We need an RF matching box for the people who build plasma deposition chambers. They run two 1 kW generators, 13.56 MHz and 430 kHz, into one electrode, often both at once and all day, and want one box that makes the plasma look like 50 ohm to each. At 13.56 MHz the plasma is about 2 - j35 ohm and moves with the recipe, so that side must follow by itself and return to a preset between runs. At 430 kHz it is 0.5 to 2 kohm depending on the chamber. Setting that once at installation is fine, since that generator trims its own frequency; keep reflected power under 10%.

It stands on the chamber with another box right above, so air only comes and goes at the sides. Room is 480 x 400 mm, sockets included, and 145 mm high above the chamber plate. One fitter lifts it: 12 kg at most. The electrode strap takes an M8 stud and seats 20 mm below the plate's top face. M5 screws come up through the plate on an 80 mm square round the stud, and at (-40, 228), (310, -40) and (310, 228) mm from it, seen from above. Cables arrive on one side: two type N, a D-sub 25, a shell-20 plug with 24 V DC at 2.5 A, a two-pole interlock plug and an M5 earth eye. The interlock must open before the box is 5 mm off the chamber, and also if it is opened, overheats or loses its airflow. Rooms are 5 to 40 C, with no cooling water. The tool gets tested to CISPR 11, group 2 class A.

We'll make 400 a year and I'd like a build cost near $5,000. We have what any RF power firm has: machining, fabrication, winding and board assembly in house or nearby, plus outside platers, moulders, foundries and gear cutters.

# The design

**What 2 ohm does to the currents**

At 1,000 W into 2 ohm the electrode carries √(1000/2) = 22.4 A, or 31.6 A peak. Every 10 milliohm of joint in that path burns 5 W. Matching 2 ohm to 50 ohm with a shunt and a series element needs a Q of √(50/2 - 1) = 4.9. That means 9.8 ohm of net series reactance beyond the plasma's own 35 ohm, and about 1,150 pF across the input.

At 430 kHz the current is small but the voltage is not: 1,000 W into 2 kohm is 1.4 kV, or 2.0 kV peak. The 13.56 MHz adds 1.1 kV peak, so the output must stand about 3.1 kV.

**Tuning 22 A without a sliding contact**

The series leg has to be adjustable. A roller inductor does it directly, but its wheel carries the full 22 A and a worn 10 milliohm contact puts 5 W into one point, all day. I use a fixed coil with a variable capacitor in series, which cancels part of the coil.

The coil has six turns of 8 mm copper tube at 30 mm mean radius and 14 mm pitch, which gives 1.15 µH or 98 ohm. The leg needs 45 ohm, so the capacitor supplies 53 ohm, about 220 pF. Strap inductance moves that towards 180 pF. The point between coil and capacitor then reaches about 31.6 × 100 = 3.2 kV peak.

Air-spaced capacitors are cheaper. At 4 mm gaps for the combined voltage, 100 mm half-round plates need about 25 gaps for 220 pF, some 130 mm of length, and 290 mm for a 500 pF range. A vacuum capacitor of 50 to 500 pF is 112 mm long and rated 8 kV and 60 A. The load capacitor, 150 to 1,500 pF, is of the same family.

**Setting 430 kHz by hand, once**

A second motorised pair would cover the low frequency too. But 50 ohm at 430 kHz is 7,400 pF, five times the larger vacuum capacitor, and the cost aim does not allow it. The brief accepts one setting per chamber, so two screwed links choose taps.

The autotransformer takes its 50 ohm input at turn 12 and offers turns 17, 24 and 28: 100, 200 and 270 ohm. The series inductor is tapped at 48, 64 and 80 turns. The generator's frequency trim does the rest.

**Keeping the generators out of each other**

At 220 pF the tune capacitor is 1.7 kohm at 430 kHz, and a 1.7 µH coil across the load capacitor is 4.6 ohm, so about 1/370 of the low-frequency voltage reaches the other input. In the other direction a 17 µH choke is 1.4 kohm at 13.56 MHz and works against a 200 pF bypass of 59 ohm.

**Three bays in a sheet case**

Two partitions make a high-frequency bay 223 mm wide, a drive bay of 73 mm and a low-frequency bay of 126 mm. Motor, fan and control wires stay out of the first. The 430 kHz lead crosses the drive bay inside an earthed aluminium tube.

A case milled from solid would start as a 50 kg billet, and a casting needs tooling that 400 a year repays slowly. I fold it from 2 mm 5052 aluminium. The two end walls are the same piece: one carries a fan, the other's grille is an outlet.

The lid faces the chamber and its bare, conductively coated face carries the return current. Its screws also hold the panels and end walls, so none of these comes off until the box is off the chamber.

**Turning a shaft that is live**

The tune capacitor's screw sits at the 3.2 kV point. A PEEK Oldham coupling keeps 12 mm between its shaft and the motor's, and takes up misalignment. Turning needs about 0.15 N m; a NEMA 17 stepper gives 0.4 N m.

For presets the box must know where it is. A 30-tooth pinion drives a 40-tooth wheel on a ten-turn potentiometer, so ten capacitor turns become 7.5.

A detector sits directly behind the high-frequency socket, in its own can. The input conductor passes through its ring core. It tells the controller which way to step each motor.

**Air from the sides**

One fan blows in through the low-frequency end wall. The other draws through the drive bay and blows along the coil. Air leaves by the rear panel and the far end wall. I estimate 80 W of loss in the high-frequency bay; at 23 m³/h the air rises 80/(1.2 × 1,005 × 0.0064) = 10 K. A thermostat there opens at 60 C.

**Making it at 400 a year**

- Case parts are laser cut and, where they have flanges, folded at an inside radius of one thickness, with press nuts, because 2 mm sheet is too thin to tap well.
- Straps are 1.5 mm copper, cut, folded (all but one flat link) and silver plated. RF laps sit under conical spring washers, which hold the pressure as copper settles.
- Capacitor plates are milled PEI, except the aluminium one that earths the load capacitor.
- Couplings are turned and milled; 800 a year hardly repays a mould.
- Capacitors, motors, potentiometers, fans, switches, sockets and filter are bought. Slots at the capacitors' far ends accept units 1.5 mm long or short.

**Order of assembly**

Sockets and low-frequency parts go on the open base first. The motor and board partitions are built on the bench and dropped in, with the screening tube between them. Each capacitor follows with its plates and straps and slides onto its coupling. Then come coil, detector, rear panel with the choke, end walls, wiring, connector panel and lid.

**Check against the brief**

- 13.56 MHz match: 2 - j35 ohm falls inside both capacitors' ranges. Full power is to be tested, also with both generators on at once and all day.
- 430 kHz, 0.5 to 2 kohm, under 10% reflected: to be tested. I estimate up to 7% at the corners of a slightly wider range.
- Following and presets: provided; the control behaviour is to be tested.
- Room: met. 430 x 362 mm with sockets, of 480 x 400 mm, and 131 mm high over the screw heads, of 145 mm.
- Mass: met, 10 kg of the 12 kg allowed.
- Supply: met. Two motors at 5 W, two fans at 3 W and the electronics take about 18 W of the 60 W.
- Stud, chamber screws and sockets: met. The M8 stud's strap seat is 20 mm from the lid's face, the seven M5 nuts are at the brief's places, and all sockets and the earth screw are on one side.
- Interlock on lifting, before 5 mm: met on nominal sizes, level or tilted. The plunger has 5 mm of travel and its switch closes after 2. With all 5 mm standing out of the lid it would open at 3 mm, and if the box is tipped up about its connector edge, the far edge would be 3 × 340/126 = 8 mm up by then. So the switch sits deeper and the plunger stands out 3 mm: it opens at 1 mm, with the far edge 1 × 340/126 = 2.7 mm up. This leaves 1 mm of overtravel, and closing on an uneven chamber plate has to be tested. The switch's differential and tolerances may add 5 × 126/340 - 1 = 0.85 mm at the plunger, which its data sheet must confirm.
- Interlock on opening, heat and lost airflow: a contact for each is in the loop; to be tested.
- Air at the sides only, no water: met. All vents are in the rear panel and end walls.
- 5 to 40 C: to be tested.
- CISPR 11: to be tested. Vents are 3.5 and 4 mm. Seam screws are 63 to 72 mm apart on the long edges but 80 mm where panels meet end walls, the first place to look for leakage.
- Cost: not costed; parts and labour have yet to be priced against the $5,000 aim. Link-set taps, a folded case, one end wall for both ends and stock motors serve it.

Accepted trade-off: changing the 430 kHz taps means taking the box off and opening the lid. Still open: the choke winding is only 8.5 mm from the rear panel at up to 3.1 kV peak, so that bay must stay clean, but the model has no inlet filter. Before release, either the low-frequency end wall gets one and the airflow is worked out again, or the gap is shown to hold with dust in it.

design.py (build123d, millimetres) builds the pieces and their assembly, and ends with product, the parts list, where each made piece names the folder of its shop programs. Its other words: bodies: what moves as one, the first standing still; joins: how the copies of a body hold; joints: a tree, each at 0 in the pose drawn; holds_by: the pair that keeps a setting, or hand, or load; couples: gears, screws, belts and cables; order: each copy with the way it comes from, and how far; show: about six seconds of the product at work; stands: false if it is held, hung or bolted down; mounted: what a wall, door or bench holds; part_of: the larger machine; in_place: wound, tied or threaded where it sits; yearly: how many are made in a year; spec: the ratings, loads, sizes and flows of such a product; harnesses: wires and cables with their ends, holds and runs, cut to length. Part 1 of 3:

FILE: design.py
"""Two-frequency automatic RF matching unit: 1 kW at 13.56 MHz and 1 kW at 430 kHz on one output.

13.56 MHz: N jack, detector, load capacitor to the case, coil, tune capacitor, output stud.
430 kHz: N jack, 1:2 autotransformer, inductor, blocking capacitor, bypass and choke, output stud.
A plasma of 2 - j35 ohm is matched with the load capacitor at 1200 pF and tune near 180 pF: 22 A, 3.1 kV peak.
A shunt coil across the load capacitor earths what the tune capacitor passes of the 430 kHz.
The 430 kHz network is set to its chamber by two links on taps, for 0.4 to 2.4 kohm; its generator trims by frequency.
The generators' interlock loop runs through chamber switch, lid switch, thermostat and a relay that the running fans hold.
Panels and end walls are caught by lid screws that face the chamber, so none comes off while the loop is closed.
No fan or control wire lies in the 13.56 MHz bay.
"""
import re
from functools import cache
from math import acos, cos, degrees, pi, radians, tan

from build123d import *


X, Y, Z = Vector(1, 0, 0), Vector(0, 1, 0), Vector(0, 0, 1)
MIN, CENTER, MAX = Align.MIN, Align.CENTER, Align.MAX
CUT = Mode.SUBTRACT


def corners(centre, wide, high):
    return [(centre[0] + i * wide / 2, centre[1] + j * high / 2) for i in (-1, 1) for j in (-1, 1)]


# Holes by thread size
CLEAR = {2: 2.4, 3: 3.4, 4: 4.5, 5: 5.5, 6: 6.6}
CLINCH_HOLE = {3: 4.2, 4: 5.4, 5: 6.4}
SUNK_HOLE, SUNK_HEAD = {3: 3.6, 4: 4.8}, {3: 6.3, 4: 7.5}  # M3 to ISO 7046, M4 with the small JIS head
PITCH = {2: 0.4, 3: 0.5, 4: 0.7, 5: 0.8, 6: 1, 8: 1.25}
TAP_DEPTH, MOUTH = {3: 9, 4: 10, 5: 13, 6: 14}, 0.5

# Case, drawn upright on its rear panel; in service it lies on its lid, with the vents free
LENGTH, DEPTH, HEIGHT = 430, 124, 340
SHEET, LIP = 2, 18
EDGE_BREAK = 0.3  # chamfer on the cut edges and windows of lid, panels and end walls
REAR = 3
TOP, MID = REAR + HEIGHT, REAR + HEIGHT / 2
SEAM = 11
SEAM_X = [LENGTH / 2 + 63 * i for i in range(-3, 4)]
SEAM_Y = (26, 106)
SEAM_Z = [72 * i for i in range(-2, 3)]  # about the middle
PANEL_BASE = [(x, SEAM) for x in SEAM_X]
PANEL_WALL = [(x, y) for x in (SEAM, LENGTH - SEAM) for y in SEAM_Y]
PANEL_LIPS = [(20, 301), (318, 410)]
FAN, FAN_THICK, FAN_HOLES, FAN_Y = 80, 15, 71.5, 64
MESH_HOLE, MESH = 4, [(3 * i, 5.2 * j) for j in range(-7, 8) for i in range(-12 + j % 2, 13, 2)]  # 40% open
GRILLE = [p for p in MESH if 15 < Vector(p).length < FAN / 2 - 3]

# Connector panel, as (x, y)
HF_JACK, LF_JACK, JACK_WINDOW = (171, 58), (376, 92), 25
JACK_Z, LF_JACK_Z = TOP - 12, TOP - 16
N_FLANGE, N_HOLES, N_THREAD, N_HIGH, N_BACK = 25.4, 18.3, 15.88, 18, 12  # type N jack, 5/8-24 UNEF
N_PIN, N_TAIL, N_CUP, N_CUP_DEEP = 3.1, 5, 2.4, 4  # its centre contact and solder cup
DSUB_SCREWS, DSUB_PITCH, DSUB_ROWS = 47.04, 2.77, 2.84  # D-sub 25
DSUB_LOCK, DSUB_LOCK_PITCH, COVER_SCREW = 2.845, 0.635, 6.35  # 4-40 UNC
INTERFACE, SERVICE, DSUB_WINDOW = (215, 52), (288, 81), (19, 61)
SUPPLY, SUPPLY_WINDOW, SUPPLY_SHELL, SUPPLY_SCREWS = (251.5, 52), 42, 20, 34
INTERLOCK, INTERLOCK_WINDOW, INTERLOCK_THREAD = (SUPPLY[0], 92), 19, 12
COVER = (23, 64)
EARTH_SCREW = (376, 24)
GUARD_NUTS = [(140, 27), (140, 90), (346, 57), (409, 57)]
PANEL_SUB = [(215, 93), (268, 93)]
PANEL_LF = corners((371, LF_JACK[1]), 52, 21)
SUB_X, SUB_DEEP, SUB_Z = (202, 276), 105, TOP - SHEET

# Rear panel: two staggered fields, each (first x, columns)
VENT, VENT_STEP, VENT_Y, VENT_ROWS = 3.5, 6.3, 32, 14
HF_FIELD, LF_FIELD = (36, 28), (322.5, 14)


def vent(column, row, field=HF_FIELD):
    return field[0] + column * VENT_STEP, VENT_Y + row * VENT_STEP


REAR_CHOKE, REAR_OUTPUT, REAR_BLEED = [vent(3, 5), vent(18, 4)], [vent(1, 9), vent(13, 9)], vent(27, 13)
REAR_MOTOR_WALL = [(234.5, y) for y in SEAM_Y]

# Screws of the base, as (x, z)
LOAD_Z, TUNE_Z = 242, 79
AXES_Z = (LOAD_Z, TUNE_Z)
END_X, END_SPAN, DRIVE_X, DRIVE_SPAN = 54, 54, 180, 49
BASE_END = [(END_X, z + s * END_SPAN / 2) for z in AXES_Z for s in (-1, 1)]
BASE_DRIVE = [(DRIVE_X, z + s * DRIVE_SPAN / 2) for z in AXES_Z for s in (-1, 1)]
BASE_MOTOR_SUNK = [(213, z) for _, z in BASE_END]
BASE_MOTOR_PAN = [(217, z) for z in (21, 154)]
DIVIDE_X = 311
BASE_DIVIDE = [(DIVIDE_X, 30 + 73.5 * i) for i in range(5)]
PANEL_DIVIDE, REAR_DIVIDE = [(DIVIDE_X, 48), (DIVIDE_X, 104)], [(DIVIDE_X, y) for y in SEAM_Y]
BASE_TRAY = [(91, 279.5), (154.5, 279.5)]
POST, PILLAR, BYPASS = (184.5, 163), (248, 152), (392, 85)
FILTER, FILTER_SPAN = (243.5, 266), 54
BASE_LF_BRACKET = [(330.5, 302.5), (395.5, 302.5)]
EARTH_BLOCK, EARTH_SPAN = (401, 265), 12.5
TRANSFORMER, TRANSFORMER_SCREWS = (349, 235.5), (42, 42)
INDUCTOR, INDUCTOR_SCREWS = (TRANSFORMER[0], 147.5), (42, 55)
BLOCKING, BLOCKING_SCREWS = (356, 46), (38, 26)
TRIMMERS, TRIMMER_HOLE = [(290, 314.5), (290, 303.5)], 4

# High-frequency bay
AXIS_Y = 48
CAP_D, CAP_PCD, CAP_BOSS, CAP_SHAFT, CAP_TURNS = 64, 44, 16, 6, 10
CAP_FLOAT = 3  # slots at the far ends take a capacitor that is 1.5 long or short
END_PLATE, EARTH_PLATE, TUNE_PLATE = (72, 12), (64, 8), (64, 10)  # wide, thick
PLATE_TOP, PLATE_BORE, HEAD_ROOM, CORNER = 32, 20, 10, 3
STRAP, STRAP_DISC, TAB, SMALL_TAB = 1.5, 56, 20, 14
STRAP_X = END_X + END_PLATE[1] / 2
CAP_X = STRAP_X + STRAP
LOAD_END, TUNE_END = DRIVE_X - EARTH_PLATE[1] / 2, DRIVE_X - TUNE_PLATE[1] / 2 - STRAP
TUBE, TUBE_WALL, COIL_R, COIL_PITCH, COIL_TURNS = 8, 1, 30, 14, 6  # 1.15 uH
COIL_TAIL, COIL_FLAT, COIL_EYE, COIL_DRAIN = 52, 18, 8, 33
COIL = Vector(76, 60, (LOAD_Z + TUNE_Z) / 2)
COIL_IN = COIL + (0, COIL_R, COIL_TAIL - COIL_EYE)
COIL_OUT = COIL + (COIL_PITCH * COIL_TURNS, COIL_R, COIL_EYE - COIL_TAIL)
LAP_Y = COIL_IN.Y - TUBE_WALL
SHUNT_WIRE, SHUNT_R, SHUNT_TURNS, SHUNT_Y = 3, 15, 16.5, 102  # 1.7 uH: 5 ohm at 430 kHz
SHUNT_TAILS, SHUNT_FLAT, SHUNT_EYE, SHUNT_THICK = (21, 34), 13, 5, 0.4 * SHUNT_WIRE
SHUNT_LAPS = [Vector(x, SHUNT_Y - tail + SHUNT_EYE, LOAD_Z + s * SHUNT_R)
              for x, tail, s in zip((STRAP_X, LOAD_END + EARTH_PLATE[1]), SHUNT_TAILS, (-1, 1))]
SHUNT_PITCH = (SHUNT_LAPS[1].X - SHUNT_LAPS[0].X + SHUNT_THICK) / SHUNT_TURNS
SHUNT_FORMER, SHUNT_FORMER_WALL, SHUNT_FORMER_X, SHUNT_FORMER_LONG = 2 * SHUNT_R - SHUNT_WIRE - 0.1, 1.5, 68, 112
POST_D, POST_HIGH = 14, 40
OUTPUT, OUTPUT_Y, OUTPUT_BRACKET = (80, TUNE_Z), 101, (92, 104)
BUSH_D, BUSH_FLANGE, BUSH_RIM, BUSH_SCREWS, BUSH_OUT, BUSH_SHORT = 26, 48, 5, 28, 36, 0.5
STUD_SQUARE, STUD_CORNER, STUD_COLLAR, STUD_FLATS, STUD_HEAD, STUD_THREAD = 14, 3, 20, 17, 9, 16
STUD_FIT, STUD_SIZE, STUD_RELIEF, STUD_NECK = STUD_SQUARE - 0.1, 8, 6.2, 2.5
CHOKE_LAP, DRIVER_HOLE = Vector(72, 84, 50), 11
LID_OUTPUT = corners(OUTPUT, 56, 44)  # standoffs that lead a knock on the stud into the lid
MOUNT_HOLES = corners(OUTPUT, 80, 80) + corners((LENGTH / 2, MID), 350, 268)[1:]  # M5, to the chamber

# Detector
TRAY_Z, TRAY_X, TRAY_FLANGE = 290, (82, 198), 92
CAN_X, CAN_WIDE, CAN_FOOT, CAN_WINDOW = (-66, 24), 56, 16, (22, 12)
CAN_HIGH = JACK_Z - TRAY_Z
CAN_SCREWS = corners((sum(CAN_X) / 2, 0), 66, CAN_WIDE + 18)
SHELF_X, SHELF_Z = 176, TRAY_Z - SHEET  # the motor partition's upper flange carries the tray under the jack
SENSOR, SENSOR_DROP, SENSOR_PLUG = (84, 48), 16, -38
SENSOR_HOLES = corners((sum(CAN_X) / 2, 0), 76, 34)
SENSE_CORE, SENSE_BUILD, SENSE_TURNS = (16, 9.6, 6.3), 0.7, 24  # outside, bore, high
ROD, ROD_TOP, ROD_DROP, ROD_REACH, ROD_BEND, ROD_FLAT, ROD_EYE = 4, 8, 30, 104, 8, 15, 5
ROD_HOLE = ROD + 0.2
FERRULE_D, FERRULE_BORE, FERRULE_DEEP, FERRULE_PIN = 6, ROD + 0.1, 4, (N_CUP - 0.1, N_CUP_DEEP - 0.5)
SCREEN_X, SCREEN_TOP, SCREEN_SLOT = HF_JACK[0] + CAN_X[0] - 0.5, SUB_Z - 2, 14
SCREEN_FEET, LID_SCREEN = [(SCREEN_X - SEAM, y) for y in SEAM_Y], (SCREEN_X - SEAM, 309)
GASKET = (10, 100, 3)  # squeezed to 2

# Drive bay
MOTOR_WALL_X, BOARD_WALL_X = 225, 300
MOTOR_X = MOTOR_WALL_X + SHEET
MOTOR, MOTOR_LONG, MOTOR_HOLES, MOTOR_PILOT, MOTOR_SHAFT, MOTOR_REACH = 42, 40, 31, 22, 5, 22  # NEMA 17
SHAFT_FLAT = 0.5
MODULE, PINION_TEETH, WHEEL_TEETH, BACKLASH, FACE = 1, 30, 40, 0.1, 6
PINION_HUB, WHEEL_HUB, HUB = 16, 18, 6
GEAR_X = MOTOR_WALL_X - 6.5
POT_Y = AXIS_Y + MODULE * (PINION_TEETH + WHEEL_TEETH) / 2
POT_D, POT_LONG, POT_BUSH, POT_SHAFT = 22, 19, 10, 6
COUPLING_X, COUPLING_D, COUPLING_BORE, COUPLING_WEB, COUPLING_GAP = 186, 20, 7.5, 4, 0.5
SLOT, SLOT_DEEP = 8, 3
TONGUE, HUB_LONG = SLOT - 0.1, COUPLING_BORE + SLOT_DEEP
COUPLING_LONG = 2 * (HUB_LONG + COUPLING_GAP) + COUPLING_WEB
CAP_TIP = COUPLING_X + COUPLING_BORE - COUPLING_GAP
BOARD, BOARD_THICK, BOARD_GAP = (160, 100), 1.6, 4
BOARD_AT = Plane((BOARD_WALL_X - BOARD_GAP, 12, 176), x_dir=Z, z_dir=-X).location
BOARD_HOLES = [(5, 5), (5, 95), (72, 5), (72, 95), (152, 32), (134, 95), (16, 44), (112, 45)]
SERVICE_Z = BOARD_AT.position.Z + BOARD[0]
SERVICE_PINS = (BOARD[0] - 9.12, SERVICE[1] - BOARD_AT.position.Y)
LID_MOTOR_WALL = [(MOTOR_X - SEAM, z) for z in range(65, TRAY_Z, 70)]
LID_BOARD_WALL = [(DIVIDE_X, MID + z) for z in SEAM_Z[1:-1]]
# On the partitions, as (y, z)
HF_FAN, AIR_WINDOW, FAN_GROMMET, GROMMET_HOLE, GROMMET_BORE = (FAN_Y, COIL.Z), (62, 132), (102, 72), 16, 12
SWITCH_AT, SWITCH_HOLES, SWITCH_THICK, SWITCH_SETTING = (DEPTH - 13.5, 268), 9.5, 6.4, 2
CHAMBER_SWITCH, CHAMBER_HOLES, CHAMBER_THICK = (106, 217), 22, 10
PLUNGER, PLUNGER_TRAVEL, PLUNGER_OUT = 5, 5, 3  # out of the lid: the switch opens 1 off the chamber
THERMOSTAT, THERMOSTAT_CAP, THERMOSTAT_HOLES = (19, 211), 16, 24
PILLAR_HIGH, CLIP_ARM, CLIP_BORE, CLIP_THICK = 60, 9, 4, 1.2

# Low-frequency network
LF_BRACKET_X, LF_BRACKET_DEEP, LF_BRACKET_FOOT = (322, 406), 112, 33
FOOT_THICK, FOOT_RIM = 12, 8
CORE, CORE_BUILD = (63, 38, 25), 2.5  # R63 ring
CLAMP_D, CLAMP_THICK, PAD, PAD_SET = 54, 8, 3, 2.5
CLAMP_SPIGOT = CORE[2] + 2 * (CORE_BUILD + PAD_SET)
FORMER_D, FORMER_WALL, FORMER_LONG = 50, 3, 108
FORMER_SEAT = FORMER_D + 0.2
TRANSFORMER_TURNS, INDUCTOR_TURNS, CHOKE_TURNS = 28, 80, 54
TRANSFORMER_TAPS = {17: 90, 24: 45, TRANSFORMER_TURNS: 0}  # turn: angle of its post; 100, 200 and 270 ohm
INDUCTOR_TAPS = {0: -72, 48: 72, 64: 90, INDUCTOR_TURNS: 108}  # start, 86, 125 and 163 uH
TERMINAL_FLATS, TERMINAL_HIGH, TERMINAL_STUD, TERMINAL_SEAT, ANCHOR = 7, 12, 6, 7.2, 2.5
BLEED_D, BLEED_HIGH = 8, 30
INDUCTOR_FROM, INDUCTOR_LONG, INDUCTOR_BUILD = 22, 78, 1.4
EARTH_SIZE = (26, 12, 28)
LINK_Y, LINK_WIDE, BLOCKING_POLES = 32, 14, 28
CHOKE_X = [x for x, _ in REAR_CHOKE]
CHOKE_Y, CHOKE_Z = sum(y for _, y in REAR_CHOKE) / 2, 25
CHEEK, CHOKE_D, CHOKE_PEG, CHOKE_LONG, CHOKE_BUILD = (24, 36, 10), 20, 10, 66, 1.5
CHOKE_SPAN, CHOKE_FIT = CHOKE_X[1] - CHOKE_X[0], CHOKE_PEG - 0.1
FEED_D, FEED_WALL, FEED_LONG, FEED_TAPPED = 18, 4, BOARD_WALL_X - MOTOR_X, 12
GLAND_THREAD, GLAND_PITCH, GLAND_LONG = 12, 1.5, 12


# ---------------------------------------------------------------- features

def seats(way, level, points):
    """Places that look along way, on the plane square to it at that level."""
    k = [abs(c) for c in way].index(1)
    return [Plane((*p[:k], level, *p[k:]), x_dir=Z if k == 0 else X, z_dir=way).location for p in points]


def block(x, y, z, mode=Mode.ADD):
    with Locations((sum(x) / 2, sum(y) / 2, sum(z) / 2)):
        Box(*(abs(b - a) for a, b in (x, y, z)), mode=mode)


def disc(d, start, end, mode=Mode.ADD):
    with Locations((0, 0, (start + end) / 2)):
        Cylinder(d / 2, abs(end - start), mode=mode)


def hexagon(flats, start, end, at=((0, 0),), mode=Mode.ADD):
    with BuildSketch(Plane.XY.offset(start)) as outline, Locations(*at):
        RegularPolygon(flats / 2, 6, major_radius=False)
    extrude(outline.sketch, end - start, mode=mode)


def holes(d, places, depth=SHEET):
    with Locations(*places):
        Hole(d / 2, depth)


def slots(d, travel, places, depth=SHEET):
    with Locations(*places):
        Box(travel, d, 2 * depth, mode=CUT)
        holes(d, [(s, 0) for s in around(travel)], depth)


def perforation(centre, pattern):
    holes(MESH_HOLE, seats(X, 0, [(centre[0] + y, centre[1] + z) for y, z in pattern]))


def countersinks(size, places):
    with Locations(*places):
        CounterSinkHole(SUNK_HOLE[size] / 2, SUNK_HEAD[size] / 2, SHEET, 90)


def tapped(size, places, depth=None):
    """Blind threads with a chamfered mouth, drilled three pitches deeper."""
    depth = depth or TAP_DEPTH[size]
    with Locations(*places):
        CounterSinkHole(size / 2, size / 2 + MOUTH, depth, 90)
        disc(size - PITCH[size], 0, -depth - 3 * PITCH[size], CUT)


def fold(edge, out, up, length, height, t):
    """A bend at an inside radius of one thickness, and its leg; edge is the middle of the sharp outside corner."""
    with BuildSketch(Plane(edge, x_dir=out, z_dir=out.cross(up))) as section:
        with Locations((-2 * t, 2 * t)):
            Circle(2 * t)
            Circle(t, mode=CUT)
            Rectangle(2 * t, 2 * t, align=(MIN, MAX), mode=Mode.INTERSECT)
        with Locations((0, 2 * t)):
            Rectangle(t, height - 2 * t, align=(MAX, MIN))
    extrude(section.sketch, length / 2, both=True)


def flange(edge, out, up, length, height=LIP, relief=False):
    """Folds the sheet's edge that faces out toward up. Without reliefs the whole edge is set back."""
    with Locations(Plane(edge, x_dir=out, z_dir=out.cross(up))):
        Box(2 * SHEET, SHEET, length + 2 * SHEET if relief else 2 * LENGTH, align=(MAX, MIN, CENTER), mode=CUT)
        if relief:
            holes(SHEET, seats(Y, 0, pair((-2 * SHEET, 0), length + SHEET)))
    fold(edge, out, up, length, height, SHEET)


def both_ends(high):
    return seats(-Z, 0, [(0, 0)]) + seats(Z, high, [(0, 0)])


def on_circle(radius, level, angles):
    return [Rot(0, 0, angle) * Pos(radius, 0, level) for angle in angles]


def around(size):
    return -size / 2, size / 2


def pair(centre, span):
    return [(centre[0], centre[1] + s) for s in around(span)]


# ---------------------------------------------------------------- case

INNER = (REAR + SHEET, TOP - SHEET)
SETBACK = 2 * SHEET + 1
SIDE_Y = (LIP + 1, DEPTH - 8)  # a flange that lies between the base's and the lid's
SIDE_MID, SIDE_LONG = sum(SIDE_Y) / 2, SIDE_Y[1] - SIDE_Y[0]
GASKET_Y = SIDE_Y[0] + GASKET[1] / 2
WALL_BASE = [(SEAM, z) for z in SEAM_Z]
FAN_SCREWS = corners((FAN_Y, 0), FAN_HOLES, FAN_HOLES)
BASE_FEET = [*corners(TRANSFORMER, *TRANSFORMER_SCREWS), *corners(INDUCTOR, *INDUCTOR_SCREWS),
             *corners(BLOCKING, *BLOCKING_SCREWS)]
BASE_UNITS = [*pair(FILTER, FILTER_SPAN), PILLAR, BYPASS,
              *[(EARTH_BLOCK[0] + s, EARTH_BLOCK[1]) for s in around(EARTH_SPAN)]]
JACK_SCREW_HOLES = seats(Z, SUB_Z, pair(INTERFACE, DSUB_SCREWS))
LID_PANEL, LID_REAR = ([(x, z) for x in SEAM_X] for z in (TOP - SEAM, REAR + SEAM))
LID_WALL = [(x, MID + z) for x in (SEAM, LENGTH - SEAM) for z in SEAM_Z]


def make_base():
    with BuildPart() as base:
        block((SHEET, LENGTH - SHEET), (0, SHEET), INNER)
        for z, out in zip(INNER, (-Z, Z)):
            flange((LENGTH / 2, 0, z), out, Y, LENGTH - 2 * (SHEET + SETBACK))
            holes(CLINCH_HOLE[3], seats(out, z, PANEL_BASE))
        for x, out in ((SHEET, -X), (LENGTH - SHEET, X)):
            flange((x, 0, MID), out, Y, HEIGHT - 2 * (SHEET + SETBACK))
            holes(CLINCH_HOLE[3], seats(out, x, [(y, MID + z) for y, z in WALL_BASE]))
        # The upper flange runs on as a sub-panel for the sockets.
        block(SUB_X, (LIP, SUB_DEEP), (SUB_Z - SHEET, SUB_Z))
        with Locations((*INTERFACE, SUB_Z)):
            Box(11.4, 41, 2 * SHEET, mode=CUT)
        holes(3.2, JACK_SCREW_HOLES)
        holes(SUPPLY_SHELL + 1, seats(Z, SUB_Z, [SUPPLY]))
        holes(INTERLOCK_THREAD + 0.2, seats(Z, SUB_Z, [INTERLOCK]))
        holes(CLINCH_HOLE[3], seats(Z, SUB_Z, PANEL_SUB + pair(SUPPLY, SUPPLY_SCREWS)))
        slots(CLEAR[5], CAP_FLOAT, seats(-Y, 0, BASE_END))  # under the washers
        holes(CLEAR[5], seats(-Y, 0, [POST]))
        holes(CLEAR[4], seats(-Y, 0, BASE_TRAY + BASE_MOTOR_PAN + BASE_DIVIDE + BASE_FEET))
        holes(TRIMMER_HOLE, seats(-Y, 0, TRIMMERS))
        countersinks(3, seats(-Y, 0, BASE_DRIVE))
        countersinks(4, seats(-Y, 0, BASE_MOTOR_SUNK + BASE_LF_BRACKET + BASE_UNITS))
    return base.part


def make_connector_panel():
    with BuildPart() as panel:
        with BuildSketch():
            Rectangle(LENGTH, DEPTH, align=MIN)
            for at, d in ((HF_JACK, JACK_WINDOW), (LF_JACK, JACK_WINDOW),
                          (SUPPLY, SUPPLY_WINDOW), (INTERLOCK, INTERLOCK_WINDOW)):
                with Locations(at):
                    Circle(d / 2, mode=CUT)
            with Locations(INTERFACE, SERVICE):
                Rectangle(*DSUB_WINDOW, mode=CUT)
        extrude(amount=-SHEET)
        for start, end in PANEL_LIPS:
            flange(((start + end) / 2, DEPTH, 0), Y, -Z, end - start, relief=True)
        holes(CLINCH_HOLE[3], seats(Y, DEPTH, [(x, -SEAM) for x in SEAM_X]))
        holes(CLINCH_HOLE[4], GUARD_NUTS)
        holes(CLINCH_HOLE[5], [EARTH_SCREW])
        countersinks(3, PANEL_BASE + PANEL_WALL + PANEL_SUB + PANEL_DIVIDE + PANEL_LF)
    return panel.part


def make_rear_panel():
    vents = [vent(i, j, field) for field in (HF_FIELD, LF_FIELD)
             for j in range(VENT_ROWS) for i in range(j % 2, field[1], 2)]
    with BuildPart() as panel:
        Box(LENGTH, DEPTH, SHEET, align=MIN)
        flange((LENGTH / 2, DEPTH, 0), Y, Z, PANEL_LIPS[1][1] - PANEL_LIPS[0][0], relief=True)
        holes(CLINCH_HOLE[3], seats(Y, DEPTH, [(x, SEAM) for x in SEAM_X]))
        countersinks(3, seats(-Z, 0, PANEL_BASE + PANEL_WALL + REAR_MOTOR_WALL + REAR_DIVIDE + [REAR_BLEED]))
        holes(VENT, [v for v in vents if v != REAR_BLEED])
    return panel.part


@cache
def make_end_wall():  # its grille is the inlet at one end and an outlet at the other
    with BuildPart() as wall:
        block((0, SHEET), (0, DEPTH), around(HEIGHT - 2 * SHEET))
        for z, out in zip(around(HEIGHT - 2 * SHEET), (-Z, Z)):
            flange((0, SIDE_MID, z), out, X, SIDE_LONG, LIP - 1.5, relief=True)
            holes(CLINCH_HOLE[3], seats(out, z, PANEL_WALL[:2]))
        flange((0, DEPTH, 0), Y, X, HEIGHT - 2 * (SHEET + SETBACK), relief=True)
        holes(CLINCH_HOLE[3], seats(Y, DEPTH, WALL_BASE))
        countersinks(3, seats(-X, 0, WALL_BASE))
        countersinks(4, seats(-X, 0, FAN_SCREWS))
        perforation((FAN_Y, 0), GRILLE)
    return wall.part


def make_lid():
    with BuildPart() as lid:
        block((0, LENGTH), (0, SHEET), (REAR, TOP))
        holes(BUSH_D + 4, seats(Y, 0, [OUTPUT]))
        holes(CLINCH_HOLE[5], seats(Y, 0, MOUNT_HOLES))
        holes(PLUNGER + 3, seats(Y, 0, [(MOTOR_X + CHAMBER_THICK / 2, CHAMBER_SWITCH[1])]))
        countersinks(3, seats(Y, SHEET, LID_PANEL + LID_REAR + LID_WALL + LID_MOTOR_WALL + LID_BOARD_WALL + LID_OUTPUT
                              + BASE_TRAY + [LID_SCREEN]))
    return lid.part


def make_service_cover():
    with BuildPart() as cover:
        with BuildSketch():
            RectangleRounded(*COVER, 1)
        extrude(amount=SHEET)
        holes(CLEAR[3], pair((0, 0), DSUB_SCREWS))
    return cover.part


def make_motor_partition():
    middle, length = (INNER[0] + SHELF_Z) / 2, SHELF_Z - INNER[0] - 2 * SETBACK
    shelf = [Pos(*HF_JACK) * p for p in seats(Z, SHELF_Z, CAN_SCREWS[2:])]
    with BuildPart() as wall:
        block((0, SHEET), (SHEET, DEPTH), (INNER[0], SHELF_Z))
        flange((0, SIDE_MID, INNER[0]), -Z, X, SIDE_LONG)
        flange((SHEET, (SHEET + DEPTH) / 2, SHELF_Z), Z, -X, DEPTH - SHEET - 2 * SETBACK, MOTOR_X - SHELF_X)
        flange((SHEET, SHEET, middle + 2), -Y, -X, length - 4, LIP + 3)
        flange((SHEET, DEPTH, middle + 23), Y, -X, length - 46)  # stops short of the bleed resistor
        # Web and shelf run on to within 0.5 of lid and base.
        block((0, SHEET), (SIDE_MID, DEPTH - 0.5), (REAR + LIP + 1, 52))
        block((SHELF_X - MOTOR_WALL_X, -2 * SHEET), (SHEET + 0.5, DEPTH - 0.5), (SHELF_Z - SHEET, SHELF_Z))
        for size, places in ((4, seats(Y, SHEET, BASE_MOTOR_SUNK + BASE_MOTOR_PAN)),
                             (3, seats(Z, INNER[0], REAR_MOTOR_WALL) + seats(Y, DEPTH, LID_MOTOR_WALL) + shelf)):
            holes(CLINCH_HOLE[size], [Pos(-MOTOR_WALL_X, 0, 0) * p for p in places])
        for z in AXES_Z:
            holes(MOTOR_PILOT + 0.15, seats(X, 0, [(AXIS_Y, z)]))
            holes(CLEAR[3], seats(X, 0, corners((AXIS_Y, z), MOTOR_HOLES, MOTOR_HOLES)))
            holes(POT_BUSH + 0.15, seats(X, 0, [(POT_Y, z)]))
        holes(GLAND_THREAD + 0.3, seats(X, 0, [(CHOKE_Y, CHOKE_Z)]))
        perforation(HF_FAN, GRILLE)  # screens the fan, which blows along the coil
        holes(CLINCH_HOLE[4], seats(X, 0, corners(HF_FAN, FAN_HOLES, FAN_HOLES)))
        holes(THERMOSTAT_CAP + 0.5, seats(X, 0, [THERMOSTAT]))
        holes(CLINCH_HOLE[3], seats(X, 0, pair(THERMOSTAT, THERMOSTAT_HOLES) + pair(CHAMBER_SWITCH, CHAMBER_HOLES)))
        slots(CLEAR[2], SWITCH_SETTING, [p * Rot(0, 0, 90) for p in seats(X, 0, pair(SWITCH_AT, SWITCH_HOLES))])
    return wall.part


def make_board_partition():
    nuts = seats(Z, INNER[0], REAR_DIVIDE) + seats(Z, INNER[1], PANEL_DIVIDE) + seats(Y, DEPTH, LID_BOARD_WALL)
    standoffs = [BOARD_AT * Pos(u, v, -BOARD_GAP) for u, v in BOARD_HOLES]
    with BuildPart() as wall:
        block((0, SHEET), (SHEET, DEPTH), INNER)
        for z, out in zip(INNER, (-Z, Z)):
            flange((0, SIDE_MID, z), out, X, SIDE_LONG)
        flange((0, SHEET, MID), -Y, X, HEIGHT - 2 * (SHEET + SETBACK))
        flange((0, DEPTH, MID), Y, X, HEIGHT - 2 * (LIP + 1))
        for size, places in ((4, seats(Y, SHEET, BASE_DIVIDE)), (3, nuts + standoffs)):
            holes(CLINCH_HOLE[size], [Pos(-BOARD_WALL_X, 0, 0) * p for p in places])
        holes(GLAND_THREAD + 1, seats(X, 0, [(CHOKE_Y, CHOKE_Z)]))
        perforation(AIR_WINDOW, MESH)
        holes(GROMMET_HOLE, seats(X, 0, [FAN_GROMMET]))
    return wall.part


def make_detector_tray():
    with BuildPart() as tray:
        block(TRAY_X, (SHEET, DEPTH), (-SHEET, 0))
        for y, out, size in ((SHEET, -Y, 4), (DEPTH, Y, 3)):
            flange((TRAY_X[0] + TRAY_FLANGE / 2, y, 0), out, -Z, TRAY_FLANGE)
            holes(CLINCH_HOLE[size], seats(out, y, [(x, z - TRAY_Z) for x, z in BASE_TRAY]))
        flange((TRAY_X[1], HF_JACK[1], -SHEET), X, Z, CAN_WIDE, CAN_HIGH + SHEET, relief=True)
        holes(CLEAR[3], SCREEN_FEET)
        with Locations(HF_JACK):
            holes(CLINCH_HOLE[3], CAN_SCREWS[:2])
            holes(CLEAR[3], CAN_SCREWS[2:])
    return tray.part


def make_screen_wall():  # closes the can's end, and the 13.56 MHz bay from the tray to the panel
    feet = (SHEET + 0.5, HF_JACK[1] - SCREEN_SLOT / 2), (HF_JACK[1] + SCREEN_SLOT / 2, DEPTH - SETBACK)
    with BuildPart() as wall:
        block((-SHEET, 0), (feet[0][0], DEPTH - 2 * SHEET), (TRAY_Z + 2 * SHEET, SCREEN_TOP - 2 * SHEET))
        slots(SCREEN_SLOT, 2 * (CAN_HIGH - ROD_DROP), seats(X, 0, [(HF_JACK[1], TRAY_Z)]))
        for start, end in feet:
            fold((0, (start + end) / 2, TRAY_Z), -Z, -X, end - start, LIP, SHEET)
        fold((-SHEET, GASKET_Y, SCREEN_TOP), Z, X, GASKET[1], LIP, SHEET)
        fold((0, DEPTH, LID_SCREEN[1]), Y, -X, 2 * (LID_SCREEN[1] - TRAY_Z - SETBACK), LIP, SHEET)
        holes(CLINCH_HOLE[3], [Pos(-SCREEN_X, 0, 0) * p for p in seats(Z, TRAY_Z, SCREEN_FEET) + seats(Y, DEPTH, [LID_SCREEN])])
    return wall.part


def make_detector_can():
    middle, length = sum(CAN_X) / 2, CAN_X[1] - CAN_X[0]
    with BuildPart() as can:
        block(CAN_X, around(CAN_WIDE), (-SHEET, 0))
        for s in (-1, 1):
            flange((middle, s * CAN_WIDE / 2, 0), Y * s, -Z, length, CAN_HIGH)
            flange((middle, s * (CAN_WIDE / 2 - SHEET), -CAN_HIGH), -Z, Y * s, length, CAN_FOOT + SHEET)
        holes(CLEAR[3], seats(Z, -CAN_HIGH, CAN_SCREWS))
        holes(N_BACK, [(0, 0)])
        holes(CLINCH_HOLE[3], corners((0, 0), N_HOLES, N_HOLES) + SENSOR_HOLES)
        with Locations(*seats(Y, CAN_WIDE / 2, [(SENSOR_PLUG, -SENSOR_DROP - BOARD_THICK - 3)])):
            Box(*CAN_WINDOW, 2 * SHEET, mode=CUT)
    return can.part


def make_jack_bracket():
    with BuildPart() as bracket:
        block(LF_BRACKET_X, (SHEET, LF_BRACKET_DEEP), (-SHEET, 0))
        flange((sum(LF_BRACKET_X) / 2, SHEET, 0), -Y, -Z, LF_BRACKET_X[1] - LF_BRACKET_X[0], LF_BRACKET_FOOT)
        holes(N_BACK, [LF_JACK])
        holes(CLINCH_HOLE[3], corners(LF_JACK, N_HOLES, N_HOLES) + PANEL_LF)
        holes(CLINCH_HOLE[4], seats(Y, SHEET, [(x, z - LF_JACK_Z) for x, z in BASE_LF_BRACKET]))
    return bracket.part


def make_output_bracket():
    wide, high = OUTPUT_BRACKET
    foot = INNER[0] - OUTPUT[1]
    with BuildPart() as bracket:
        block(around(wide), (-SHEET, 0), (foot, foot + high))
        flange((0, 0, foot), -Z, -Y, wide)
        holes(CLINCH_HOLE[3], seats(Z, foot, [(x - OUTPUT[0], y - OUTPUT_Y) for x, y in REAR_OUTPUT]))
        holes(BUSH_D + 0.3, seats(Y, 0, [(0, 0)]))
        holes(DRIVER_HOLE, seats(Y, 0, [(CHOKE_LAP.X - OUTPUT[0], CHOKE_LAP.Z - OUTPUT[1])]))
        holes(CLINCH_HOLE[3], seats(Y, 0, corners((0, 0), BUSH_SCREWS, BUSH_SCREWS)))
        holes(CLINCH_HOLE[3], seats(Y, 0, [(x - OUTPUT[0], z - OUTPUT[1]) for x, z in LID_OUTPUT]))
    return bracket.part


# ---------------------------------------------------------------- high-frequency path

CAP_HOLD = [(s, 0) for s in around(CAP_PCD)]  # these screws hold a capacitor to its plate
CAP_LAP = pair((0, 0), CAP_PCD)  # these clamp the strap metal to metal, clear of the plastic
PLATE_FOOT = SHEET - AXIS_Y


def capacitor_plate(size, lap_hole, bore, screw, span):
    wide, thick = size
    with BuildPart() as plate:
        with BuildSketch(), Locations((0, PLATE_FOOT)):
            RectangleRounded(wide, PLATE_TOP - PLATE_FOOT, CORNER, align=(CENTER, MIN))
        extrude(amount=thick)
        holes(CLEAR[4], CAP_HOLD, thick)
        holes(lap_hole, CAP_LAP, thick)
        if bore:
            holes(bore, [(0, 0)], thick)
        tapped(screw, seats(-Y, PLATE_FOOT, [(s, thick / 2) for s in around(span)]))
    return plate.part


def make_end_plate():
    return capacitor_plate(END_PLATE, HEAD_ROOM, None, 5, END_SPAN)


SHUNT_SCREW = (SHUNT_R, SHUNT_LAPS[1].Y - AXIS_Y)


def make_earth_plate():
    blank = capacitor_plate(EARTH_PLATE, CLEAR[4], PLATE_BORE, 3, DRIVE_SPAN)
    with BuildPart() as plate:
        add(blank)
        holes(3, [SHUNT_SCREW], EARTH_PLATE[1])
    return plate.part


def make_tune_plate():
    return capacitor_plate(TUNE_PLATE, HEAD_ROOM, PLATE_BORE, 3, DRIVE_SPAN)


def strap_web(*arms):
    """A disc for a capacitor's end, with rectangular arms given as (y from, y to), (z from, z to)."""
    with BuildSketch(Plane.YZ) as web:
        Circle(STRAP_DISC / 2)
        for y, z in arms:
            with Locations((y[0], z[0])):
                Rectangle(y[1] - y[0], z[1] - z[0], align=MIN)
        with Locations(*CAP_HOLD, *CAP_LAP):
            Circle(CLEAR[4] / 2, mode=CUT)
    extrude(web.sketch, STRAP)


def strap_tab(eye, out, hole, travel=0, wide=TAB):
    """A tab at the end of an arm, folded toward its screw, which has a slot if it needs travel."""
    x, y, z = eye
    back, up = (0, X) if x > 0 else (STRAP, -X)
    block((0, STRAP), (y, y - out.Y * 2 * STRAP), (z - wide / 2, z + wide / 2), CUT)
    fold((back, y, z), out, up, wide, abs(x - back) + 7 + travel / 2, STRAP)
    if travel:
        slots(hole, travel, seats(out, y, [(x, z)]), STRAP)
    else:
        holes(hole, seats(out, y, [(x, z)]), STRAP)


LOAD_STRAP_AT, TUNE_STRAP_AT = Vector(STRAP_X, AXIS_Y, LOAD_Z), Vector(TUNE_END, AXIS_Y, TUNE_Z)
OUTPUT_STRAP_AT = Vector(STRAP_X, AXIS_Y, TUNE_Z)
ROD_LAP = Vector(HF_JACK[0] - ROD_REACH + ROD_EYE, HF_JACK[1] - 0.2 * ROD, JACK_Z - ROD_DROP)
POST_TOP = Vector(POST[0], SHEET + POST_HIGH, POST[1])


def make_load_strap():
    coil, rod = COIL_IN - Y * TUBE_WALL - LOAD_STRAP_AT, ROD_LAP - LOAD_STRAP_AT
    shunt = SHUNT_LAPS[0] - LOAD_STRAP_AT
    across = [rod.Z + s for s in around(SMALL_TAB)]
    with BuildPart() as strap:
        strap_web((around(TAB), (coil.Z - TAB / 2, 0)), ((0, coil.Y), (coil.Z - TAB / 2, coil.Z + TAB / 2)),
                  ((-15, 3), (0, across[1])), ((0, rod.Y), across),
                  ((0, shunt.Y + 6), (shunt.Z - 6, shunt.Z + 6)))
        holes(CLINCH_HOLE[3], seats(X, 0, [(shunt.Y, shunt.Z)]))
        strap_tab(coil, Y, CLINCH_HOLE[4])
        strap_tab(rod, Y, CLEAR[3], CAP_FLOAT, SMALL_TAB)
    return strap.part


def make_tune_strap():
    coil, post = COIL_OUT - Y * TUBE_WALL - TUNE_STRAP_AT, POST_TOP - TUNE_STRAP_AT
    with BuildPart() as strap:
        strap_web(((0, 22), (0, post.Z + TAB / 2)), ((0, coil.Y), (coil.Z - TAB / 2, coil.Z + TAB / 2)),
                  ((post.Y, 0), (post.Z - TAB / 2, post.Z + TAB / 2)))
        holes(PLATE_BORE, seats(X, 0, [(0, 0)]))
        strap_tab(coil, Y, CLINCH_HOLE[4])
        strap_tab(post, -Y, CLEAR[5])
    return strap.part


def make_output_strap():
    stud = Vector(OUTPUT[0], LAP_Y, OUTPUT[1]) - OUTPUT_STRAP_AT
    choke = CHOKE_LAP - OUTPUT_STRAP_AT
    across = [choke.Z + s for s in around(SMALL_TAB)]
    with BuildPart() as strap:
        strap_web(((0, stud.Y), around(TAB)), ((0, STRAP_DISC / 2), (across[0], 0)), ((0, choke.Y), across))
        strap_tab(stud, Y, CLEAR[6], CAP_FLOAT)
        strap_tab(choke, Y, CLINCH_HOLE[4], wide=SMALL_TAB)
    return strap.part


def flat_end(tip, inward, d, thick, wide, long, across=Y):
    """A rod's or tube's end pressed flat; it is round again 1.2 d further on."""
    plane = Plane(tip, x_dir=across, z_dir=inward)
    with BuildSketch(plane.offset(long)) as flat:
        Rectangle(thick, wide)
    with BuildSketch(plane.offset(long + 1.2 * d)) as full:
        Circle(d / 2)
    extrude(flat.sketch, -long)
    loft([flat.sketch.face(), full.sketch.face()])


def make_coil():
    start = Y * COIL_R
    end = start + X * COIL_PITCH * COIL_TURNS
    straight = COIL_TAIL - COIL_FLAT - 1.2 * TUBE
    turn = Edge.make_helix(COIL_PITCH, COIL_PITCH, COIL_R, lefthand=True).moved(Plane.YZ.location)
    with BuildSketch(Plane(start, x_dir=Y, z_dir=-Z)) as section:
        Circle(TUBE / 2)
        Circle(TUBE / 2 - TUBE_WALL, mode=CUT)
    with BuildPart() as coil:
        one_turn = sweep(section.sketch, turn, is_frenet=True, mode=Mode.PRIVATE)
        with Locations(*[X * COIL_PITCH * i for i in range(COIL_TURNS)]):
            add(one_turn)
        for root, way in ((start, Z), (end, -Z)):
            extrude(section.sketch.moved(Pos(root - start)), straight, way)
            flat_end(root + way * COIL_TAIL, -way, TUBE, 2 * TUBE_WALL, pi * (TUBE - TUBE_WALL) / 2 + TUBE_WALL, COIL_FLAT)
            holes(CLEAR[4], [Plane(root + way * (COIL_TAIL - COIL_EYE), z_dir=Y)])
            holes(2, [Plane(root + way * (COIL_TAIL - COIL_DRAIN), z_dir=Y)], TUBE)  # drains the plating bath
    return coil.part


def make_shunt_coil():
    start, end = -Z * SHUNT_R, X * SHUNT_PITCH * SHUNT_TURNS + Z * SHUNT_R
    half = Edge.make_helix(SHUNT_PITCH, SHUNT_PITCH / 2, SHUNT_R).moved(Plane((0, 0, 0), x_dir=-Z, z_dir=X).location)
    with BuildSketch(Plane(start, x_dir=Z, z_dir=Y)) as section:
        Circle(SHUNT_WIRE / 2)
    with BuildPart() as coil:
        half_turn = sweep(section.sketch, half, is_frenet=True, mode=Mode.PRIVATE)
        with Locations(*[Pos(SHUNT_PITCH * i / 2) * Rot(180 * i) for i in range(round(2 * SHUNT_TURNS))]):
            add(half_turn)
        for root, tail in zip((start, end), SHUNT_TAILS):
            extrude(section.sketch.moved(Pos(root - start)), tail - SHUNT_FLAT - 1.2 * SHUNT_WIRE, -Y)
            flat_end(root - Y * tail, Y, SHUNT_WIRE, SHUNT_THICK, 1.96 * SHUNT_WIRE, SHUNT_FLAT, X)
            holes(CLEAR[3], [Plane(root - Y * (tail - SHUNT_EYE), z_dir=X)])
    return coil.part


def make_shunt_former():  # the turns are bonded to it against ringing
    return ring(SHUNT_FORMER, SHUNT_FORMER - 2 * SHUNT_FORMER_WALL, SHUNT_FORMER_LONG)


def make_rod_ferrule():  # steps the rod down to the jack's solder cup
    with BuildPart() as ferrule:
        disc(FERRULE_D, -ROD_TOP - FERRULE_DEEP, -N_TAIL)
        disc(FERRULE_PIN[0], -N_TAIL, FERRULE_PIN[1] - N_TAIL)
        disc(FERRULE_BORE, -ROD_TOP - FERRULE_DEEP, -ROD_TOP, CUT)
    return ferrule.part


def make_sense_rod():
    tip = Vector(-ROD_REACH, 0, -ROD_DROP)
    with BuildPart() as rod:
        with BuildLine():
            FilletPolyline((0, 0, -ROD_TOP), (0, 0, -ROD_DROP), tip + X * (ROD_FLAT + 1.2 * ROD), radius=ROD_BEND)
        with BuildSketch(Plane.XY.offset(-ROD_TOP)):
            Circle(ROD / 2)
        sweep()
        flat_end(tip, X, ROD, 0.4 * ROD, 1.96 * ROD, ROD_FLAT)
        holes(CLEAR[3], [Plane(tip + X * ROD_EYE, z_dir=Y)])
    return rod.part


def make_strap_post():
    with BuildPart() as post:
        disc(POST_D, 0, POST_HIGH)
        tapped(5, both_ends(POST_HIGH))
    return post.part


def make_output_bush():  # ends short of the stud, so the strap is clamped on metal alone
    with BuildPart() as bush:
        disc(BUSH_D, LAP_Y + BUSH_SHORT - OUTPUT_Y, BUSH_OUT)
        disc(BUSH_FLANGE, 0, BUSH_RIM)
        with BuildSketch():
            RectangleRounded(STUD_SQUARE, STUD_SQUARE, STUD_CORNER)
        extrude(amount=BUSH_OUT, both=True, mode=CUT)
        holes(CLEAR[3], corners((0, 0), BUSH_SCREWS, BUSH_SCREWS), BUSH_RIM)
    return bush.part


STUD_SHANK = OUTPUT_Y + BUSH_OUT - LAP_Y


def make_output_stud():  # M8 outside for the electrode's strap; the square shank leads the nut's torque into the bush
    with BuildPart() as stud:
        with BuildSketch():
            RectangleRounded(STUD_FIT, STUD_FIT, STUD_CORNER)
        extrude(amount=-STUD_SHANK)
        disc(STUD_COLLAR, 0, STUD_HEAD)
        Box(STUD_FLATS, STUD_COLLAR, 2 * STUD_SHANK, mode=Mode.INTERSECT)
        disc(STUD_RELIEF, STUD_HEAD, STUD_HEAD + STUD_NECK)
        disc(STUD_SIZE, STUD_HEAD + STUD_NECK, STUD_HEAD + STUD_THREAD)
        chamfer(stud.edges().sort_by(Axis.Z)[-1], (STUD_SIZE - STUD_RELIEF) / 2)
        tapped(6, seats(-Z, -STUD_SHANK, [(0, 0)]))
    return stud.part


def make_detector_board():
    with BuildPart() as board:
        with BuildSketch(), Locations((sum(CAN_X) / 2, 0)):
            Rectangle(*SENSOR)
        extrude(amount=BOARD_THICK)
        holes(3.2, SENSOR_HOLES)
        holes(ROD_HOLE, [(0, 0)])
    return board.part


def make_control_board():
    with BuildPart() as board:
        Box(*BOARD, BOARD_THICK, align=MIN)
        holes(3.2, BOARD_HOLES + pair(SERVICE_PINS, DSUB_SCREWS))
    return board.part


# ---------------------------------------------------------------- drives

def gear(teeth, hub, bore):
    """Involute spur gear, 20 degrees, with an M3 set screw in its hub."""
    pitch_r = MODULE * teeth / 2
    base_r, root_r, tip_r = pitch_r * cos(radians(20)), pitch_r - 1.25 * MODULE, pitch_r + MODULE

    def roll(r):
        angle = acos(min(1, base_r / r))
        return tan(angle) - angle

    def flank(r, side):
        half = (pi * MODULE / 2 - BACKLASH) / (2 * pitch_r) + roll(pitch_r) - roll(r)
        return (X * r).rotate(Axis.Z, side * degrees(half))

    radii = (root_r - 0.05, pitch_r, tip_r)
    with BuildSketch() as tooth:
        with BuildLine():
            for side in (-1, 1):
                ThreePointArc(*[flank(r, side) for r in radii])
            for r in radii[::2]:
                Line(flank(r, -1), flank(r, 1))
        make_face()
    with BuildPart() as wheel:
        with BuildSketch():
            Circle(root_r)
            with PolarLocations(0, teeth):
                add(tooth.sketch)
        extrude(amount=FACE)
        disc(hub, FACE, FACE + HUB)
        Hole(bore / 2)
        holes(3, seats(X, hub / 2, [(0, FACE + HUB / 2)]), hub / 2)
    return wheel.part


@cache
def make_pinion():
    return gear(PINION_TEETH, PINION_HUB, MOTOR_SHAFT)


@cache
def make_gear_wheel():
    return gear(WHEEL_TEETH, WHEEL_HUB, POT_SHAFT)


HUB_SCREW = seats(X, COUPLING_D / 2, [(0, COUPLING_BORE / 2)])


def coupling_hub(bore):
    """One end of an Oldham coupling, which takes up 1 mm between the shafts and keeps RF off the motor."""
    with BuildPart() as hub:
        disc(COUPLING_D, 0, HUB_LONG)
        block(around(SLOT), around(COUPLING_D), (COUPLING_BORE, HUB_LONG), CUT)
        Hole(bore / 2)
        holes(3, HUB_SCREW, COUPLING_D / 2)
    return hub.part


def make_motor_hub():
    return coupling_hub(MOTOR_SHAFT)


def make_capacitor_hub():
    return coupling_hub(CAP_SHAFT)


def make_coupling_cross():
    with BuildPart() as cross:
        block(around(TONGUE), around(COUPLING_D), (-COUPLING_WEB / 2 - SLOT_DEEP, 0))
        block(around(COUPLING_D), around(TONGUE), (0, COUPLING_WEB / 2 + SLOT_DEEP))
        disc(COUPLING_D, *around(COUPLING_LONG), Mode.INTERSECT)
        disc(COUPLING_D, *around(COUPLING_WEB))
    return cross.part


# ---------------------------------------------------------------- low-frequency path

CLAMP_POSTS = on_circle(20, CLAMP_THICK, TRANSFORMER_TAPS.values())
FOOT_POST_R = 45
FOOT_POSTS = on_circle(FOOT_POST_R, FOOT_THICK, INDUCTOR_TAPS.values())
# The ends of the windings are laced through these holes.
INDUCTOR_ANCHORS = [p * Rot(0, 90, 0) for turn, level in ((0, INDUCTOR_LONG + 3), (INDUCTOR_TURNS, -3))
                    for p in on_circle(FORMER_D / 2, INDUCTOR_FROM + level, [INDUCTOR_TAPS[turn] + s for s in around(16)])]
CHOKE_ANCHORS = seats(Y, CHOKE_D / 2, pair((0, 0), CHOKE_LONG + 4))


def foot_plate(screws, long):
    with BuildSketch() as outline:
        RectangleRounded(screws[0] + 2 * FOOT_RIM, long + 2 * FOOT_RIM, CORNER)
    extrude(outline.sketch, FOOT_THICK)
    holes(4, corners((0, 0), *screws), FOOT_THICK)


def make_transformer_foot():
    with BuildPart() as foot:
        foot_plate(TRANSFORMER_SCREWS, TRANSFORMER_SCREWS[1])
        Hole(5 / 2)
    return foot.part


def make_inductor_foot():
    with BuildPart() as foot:
        foot_plate(INDUCTOR_SCREWS, 2 * FOOT_POST_R)
        Hole(FORMER_SEAT / 2)
        tapped(4, FOOT_POSTS, TERMINAL_SEAT)
    return foot.part


def ring(outside, bore, high):
    with BuildPart() as tube:
        with BuildSketch():
            Circle(outside / 2)
            Circle(bore / 2, mode=CUT)
        extrude(amount=high)
    return tube.part


def toroid_winding(core, build):  # every winding is drawn as the room that its turns fill
    outside, bore, high = core
    with BuildPart() as winding:
        with BuildSketch(Plane.XZ), Locations(((outside + bore) / 4, high / 2)):
            RectangleRounded((outside - bore) / 2 + 2 * build, high + 2 * build, build)
            Rectangle((outside - bore) / 2, high, mode=CUT)
        revolve()
        holes(2 * build, seats(Y, outside / 2, [(0, high / 2)]), build)  # start and finish leave here
    return winding.part


def make_transformer_winding():  # the 50 ohm input is at turn 12
    return toroid_winding(CORE, CORE_BUILD)


def make_sense_winding():  # the sense rod is its primary
    return toroid_winding(SENSE_CORE, SENSE_BUILD)


CLAMP_PILOT = CORE[1] - 2 * CORE_BUILD - 1


def make_toroid_pad():
    return ring(CLAMP_D, CLAMP_PILOT + 0.5, PAD)


def make_toroid_clamp():  # its spigot seats on the foot, so only the pads press on the turns
    with BuildPart() as clamp:
        disc(CLAMP_D, 0, CLAMP_THICK)
        disc(CLAMP_PILOT, -CLAMP_SPIGOT, 0)
        Hole(CLEAR[5] / 2)
        holes(4, CLAMP_POSTS, CLAMP_THICK)
    return clamp.part


def make_inductor_former():
    with BuildPart() as former:
        disc(FORMER_D, 0, FORMER_LONG)
        Hole(FORMER_D / 2 - FORMER_WALL)
        holes(ANCHOR, INDUCTOR_ANCHORS, 2 * FORMER_WALL)
    return former.part


def make_inductor_winding():  # 163 uH
    return ring(FORMER_D + 2 * INDUCTOR_BUILD, FORMER_D, INDUCTOR_LONG)


def make_earth_block():
    with BuildPart() as earth:
        with BuildSketch():
            RectangleRounded(*EARTH_SIZE[:2], CORNER)
        extrude(amount=EARTH_SIZE[2])
        tapped(4, seats(-Z, 0, [(s, 0) for s in around(EARTH_SPAN)]) + seats(Z, EARTH_SIZE[2], [(0, 0)]))
    return earth.part


CHEEK_FOOT, CHEEK_SCREW = INNER[0] - CHOKE_Z, REAR_CHOKE[0][1] - CHOKE_Y
CHEEK_POST = seats(-X, -CHEEK[0] / 2, [(9, CHEEK[2] / 2)])[0]


def make_choke_cheek():
    wide, high, thick = CHEEK
    with BuildPart() as cheek:
        with BuildSketch(), Locations((0, CHEEK_FOOT)):
            RectangleRounded(wide, high, CORNER, align=(CENTER, MIN))
        extrude(amount=thick)
        Hole(CHOKE_PEG / 2)
        tapped(3, seats(-Y, CHEEK_FOOT, [(CHEEK_SCREW, thick / 2)]))
        tapped(4, [CHEEK_POST], TERMINAL_SEAT)
    return cheek.part

def make_choke_former():
    with BuildPart() as former:
        disc(CHOKE_D, *around(CHOKE_SPAN - CHEEK[2]))
        disc(CHOKE_FIT, *around(CHOKE_SPAN + CHEEK[2]))
        chamfer([former.edges().sort_by(Axis.Z)[i] for i in (0, -1)], 0.5)
        holes(ANCHOR, CHOKE_ANCHORS, CHOKE_D)
    return former.part


def make_choke_winding():  # 17 uH: 1.4 kohm at 13.56 MHz
    return ring(CHOKE_D + 2 * CHOKE_BUILD, CHOKE_D, CHOKE_LONG)


def make_feed_tube():  # screens the 430 kHz lead in the drive bay; brass glands clamp it to both partitions
    with BuildPart() as tube:
        disc(FEED_D, 0, FEED_LONG)
        Hole(FEED_D / 2 - FEED_WALL)
        holes(GLAND_THREAD - GLAND_PITCH, both_ends(FEED_LONG), FEED_TAPPED + 3 * GLAND_PITCH)
        holes(GLAND_THREAD, both_ends(FEED_LONG), FEED_TAPPED)
    return tube.part


# ---------------------------------------------------------------- bought units

@cache
def make_n_jack():
    with BuildPart() as jack:
        with BuildSketch():
            RectangleRounded(N_FLANGE, N_FLANGE, 3)
        extrude(amount=2)
        disc(14, 2, N_HIGH)
        disc(N_THREAD, N_HIGH - 9, N_HIGH - 1.5)
        disc(8.1, 0, N_HIGH, CUT)
        disc(8.6, N_HIGH - 6.7, N_HIGH, CUT)
        with Locations((0, 0, N_HIGH)):
            Cone(4.3, 5.3, 1, align=(CENTER, CENTER, MAX), mode=CUT)
        holes(CLEAR[3], corners((0, 0), N_HOLES, N_HOLES))
    return jack.part


def make_n_contact():
    with BuildPart() as contact:
        disc(N_PIN, -N_TAIL, N_HIGH - 4)
        disc(1.65, N_HIGH - 10, N_HIGH, CUT)
        disc(N_CUP, -N_TAIL, N_CUP_DEEP - N_TAIL, CUT)
    return contact.part


def d_shape(long, wide, start, end, mode=Mode.ADD, side=1):
    with BuildSketch(Plane.XY.offset(start)) as outline:
        Trapezoid(long, wide, 80, rotation=90 * side)
        fillet(outline.vertices(), wide / 3.5)
    extrude(outline.sketch, end - start, mode=mode)


def dsub_pin(n):
    """A socket, seen on its mating face with the long row up, has pin 1 at the right."""
    row, k = (1, n - 7) if n <= 13 else (-1, n - 19.5)
    return row * DSUB_ROWS / 2, k * DSUB_PITCH


def dsub_shell(side=1):
    with BuildSketch() as outline:
        RectangleRounded(12.5, 53, 1)
    extrude(outline.sketch, 1)
    d_shape(39.2, 7.9, 1, 6.8, side=side)


def make_interface_socket():
    with BuildPart() as socket:
        dsub_shell()
        d_shape(40.6, 10.4, -4, 0)
        d_shape(38.2, 6.9, -4, 7, CUT)
        holes(3.1, pair((0, 0), DSUB_SCREWS))
    return socket.part


def make_interface_insert():
    with BuildPart() as insert:
        d_shape(38.2, 6.9, -4, 7)
        with Locations(*[dsub_pin(n) for n in range(1, 26)]):
            disc(1.3, 2, 7, CUT)
            disc(1.5, -7, -4)
    return insert.part


SERVICE_FOOT = BOARD_AT.position.X - BOARD_THICK - SERVICE[0]
SERVICE_INSERTS = seats(X, SERVICE_FOOT, [(s, SERVICE_PINS[0] - BOARD[0]) for s in around(DSUB_SCREWS)])


def make_service_socket():  # right-angle, screwed to the control board, with its long row away from it
    posts = pair((0, 0), DSUB_SCREWS)
    with BuildPart() as socket:
        dsub_shell(side=-1)
        block((-6.25, SERVICE_FOOT), around(53), (-12.3, 0))
        hexagon(4.75, 1, TOP - SERVICE_Z, posts)
        with Locations(*posts):
            disc(DSUB_LOCK, 1, TOP - SERVICE_Z, CUT)
        holes(3, SERVICE_INSERTS, 6)
        with Locations(Rot(0, 0, 180)), Locations(*[dsub_pin(n) for n in range(1, 26)]):
            disc(1.3, 2, 7, CUT)
    return socket.part
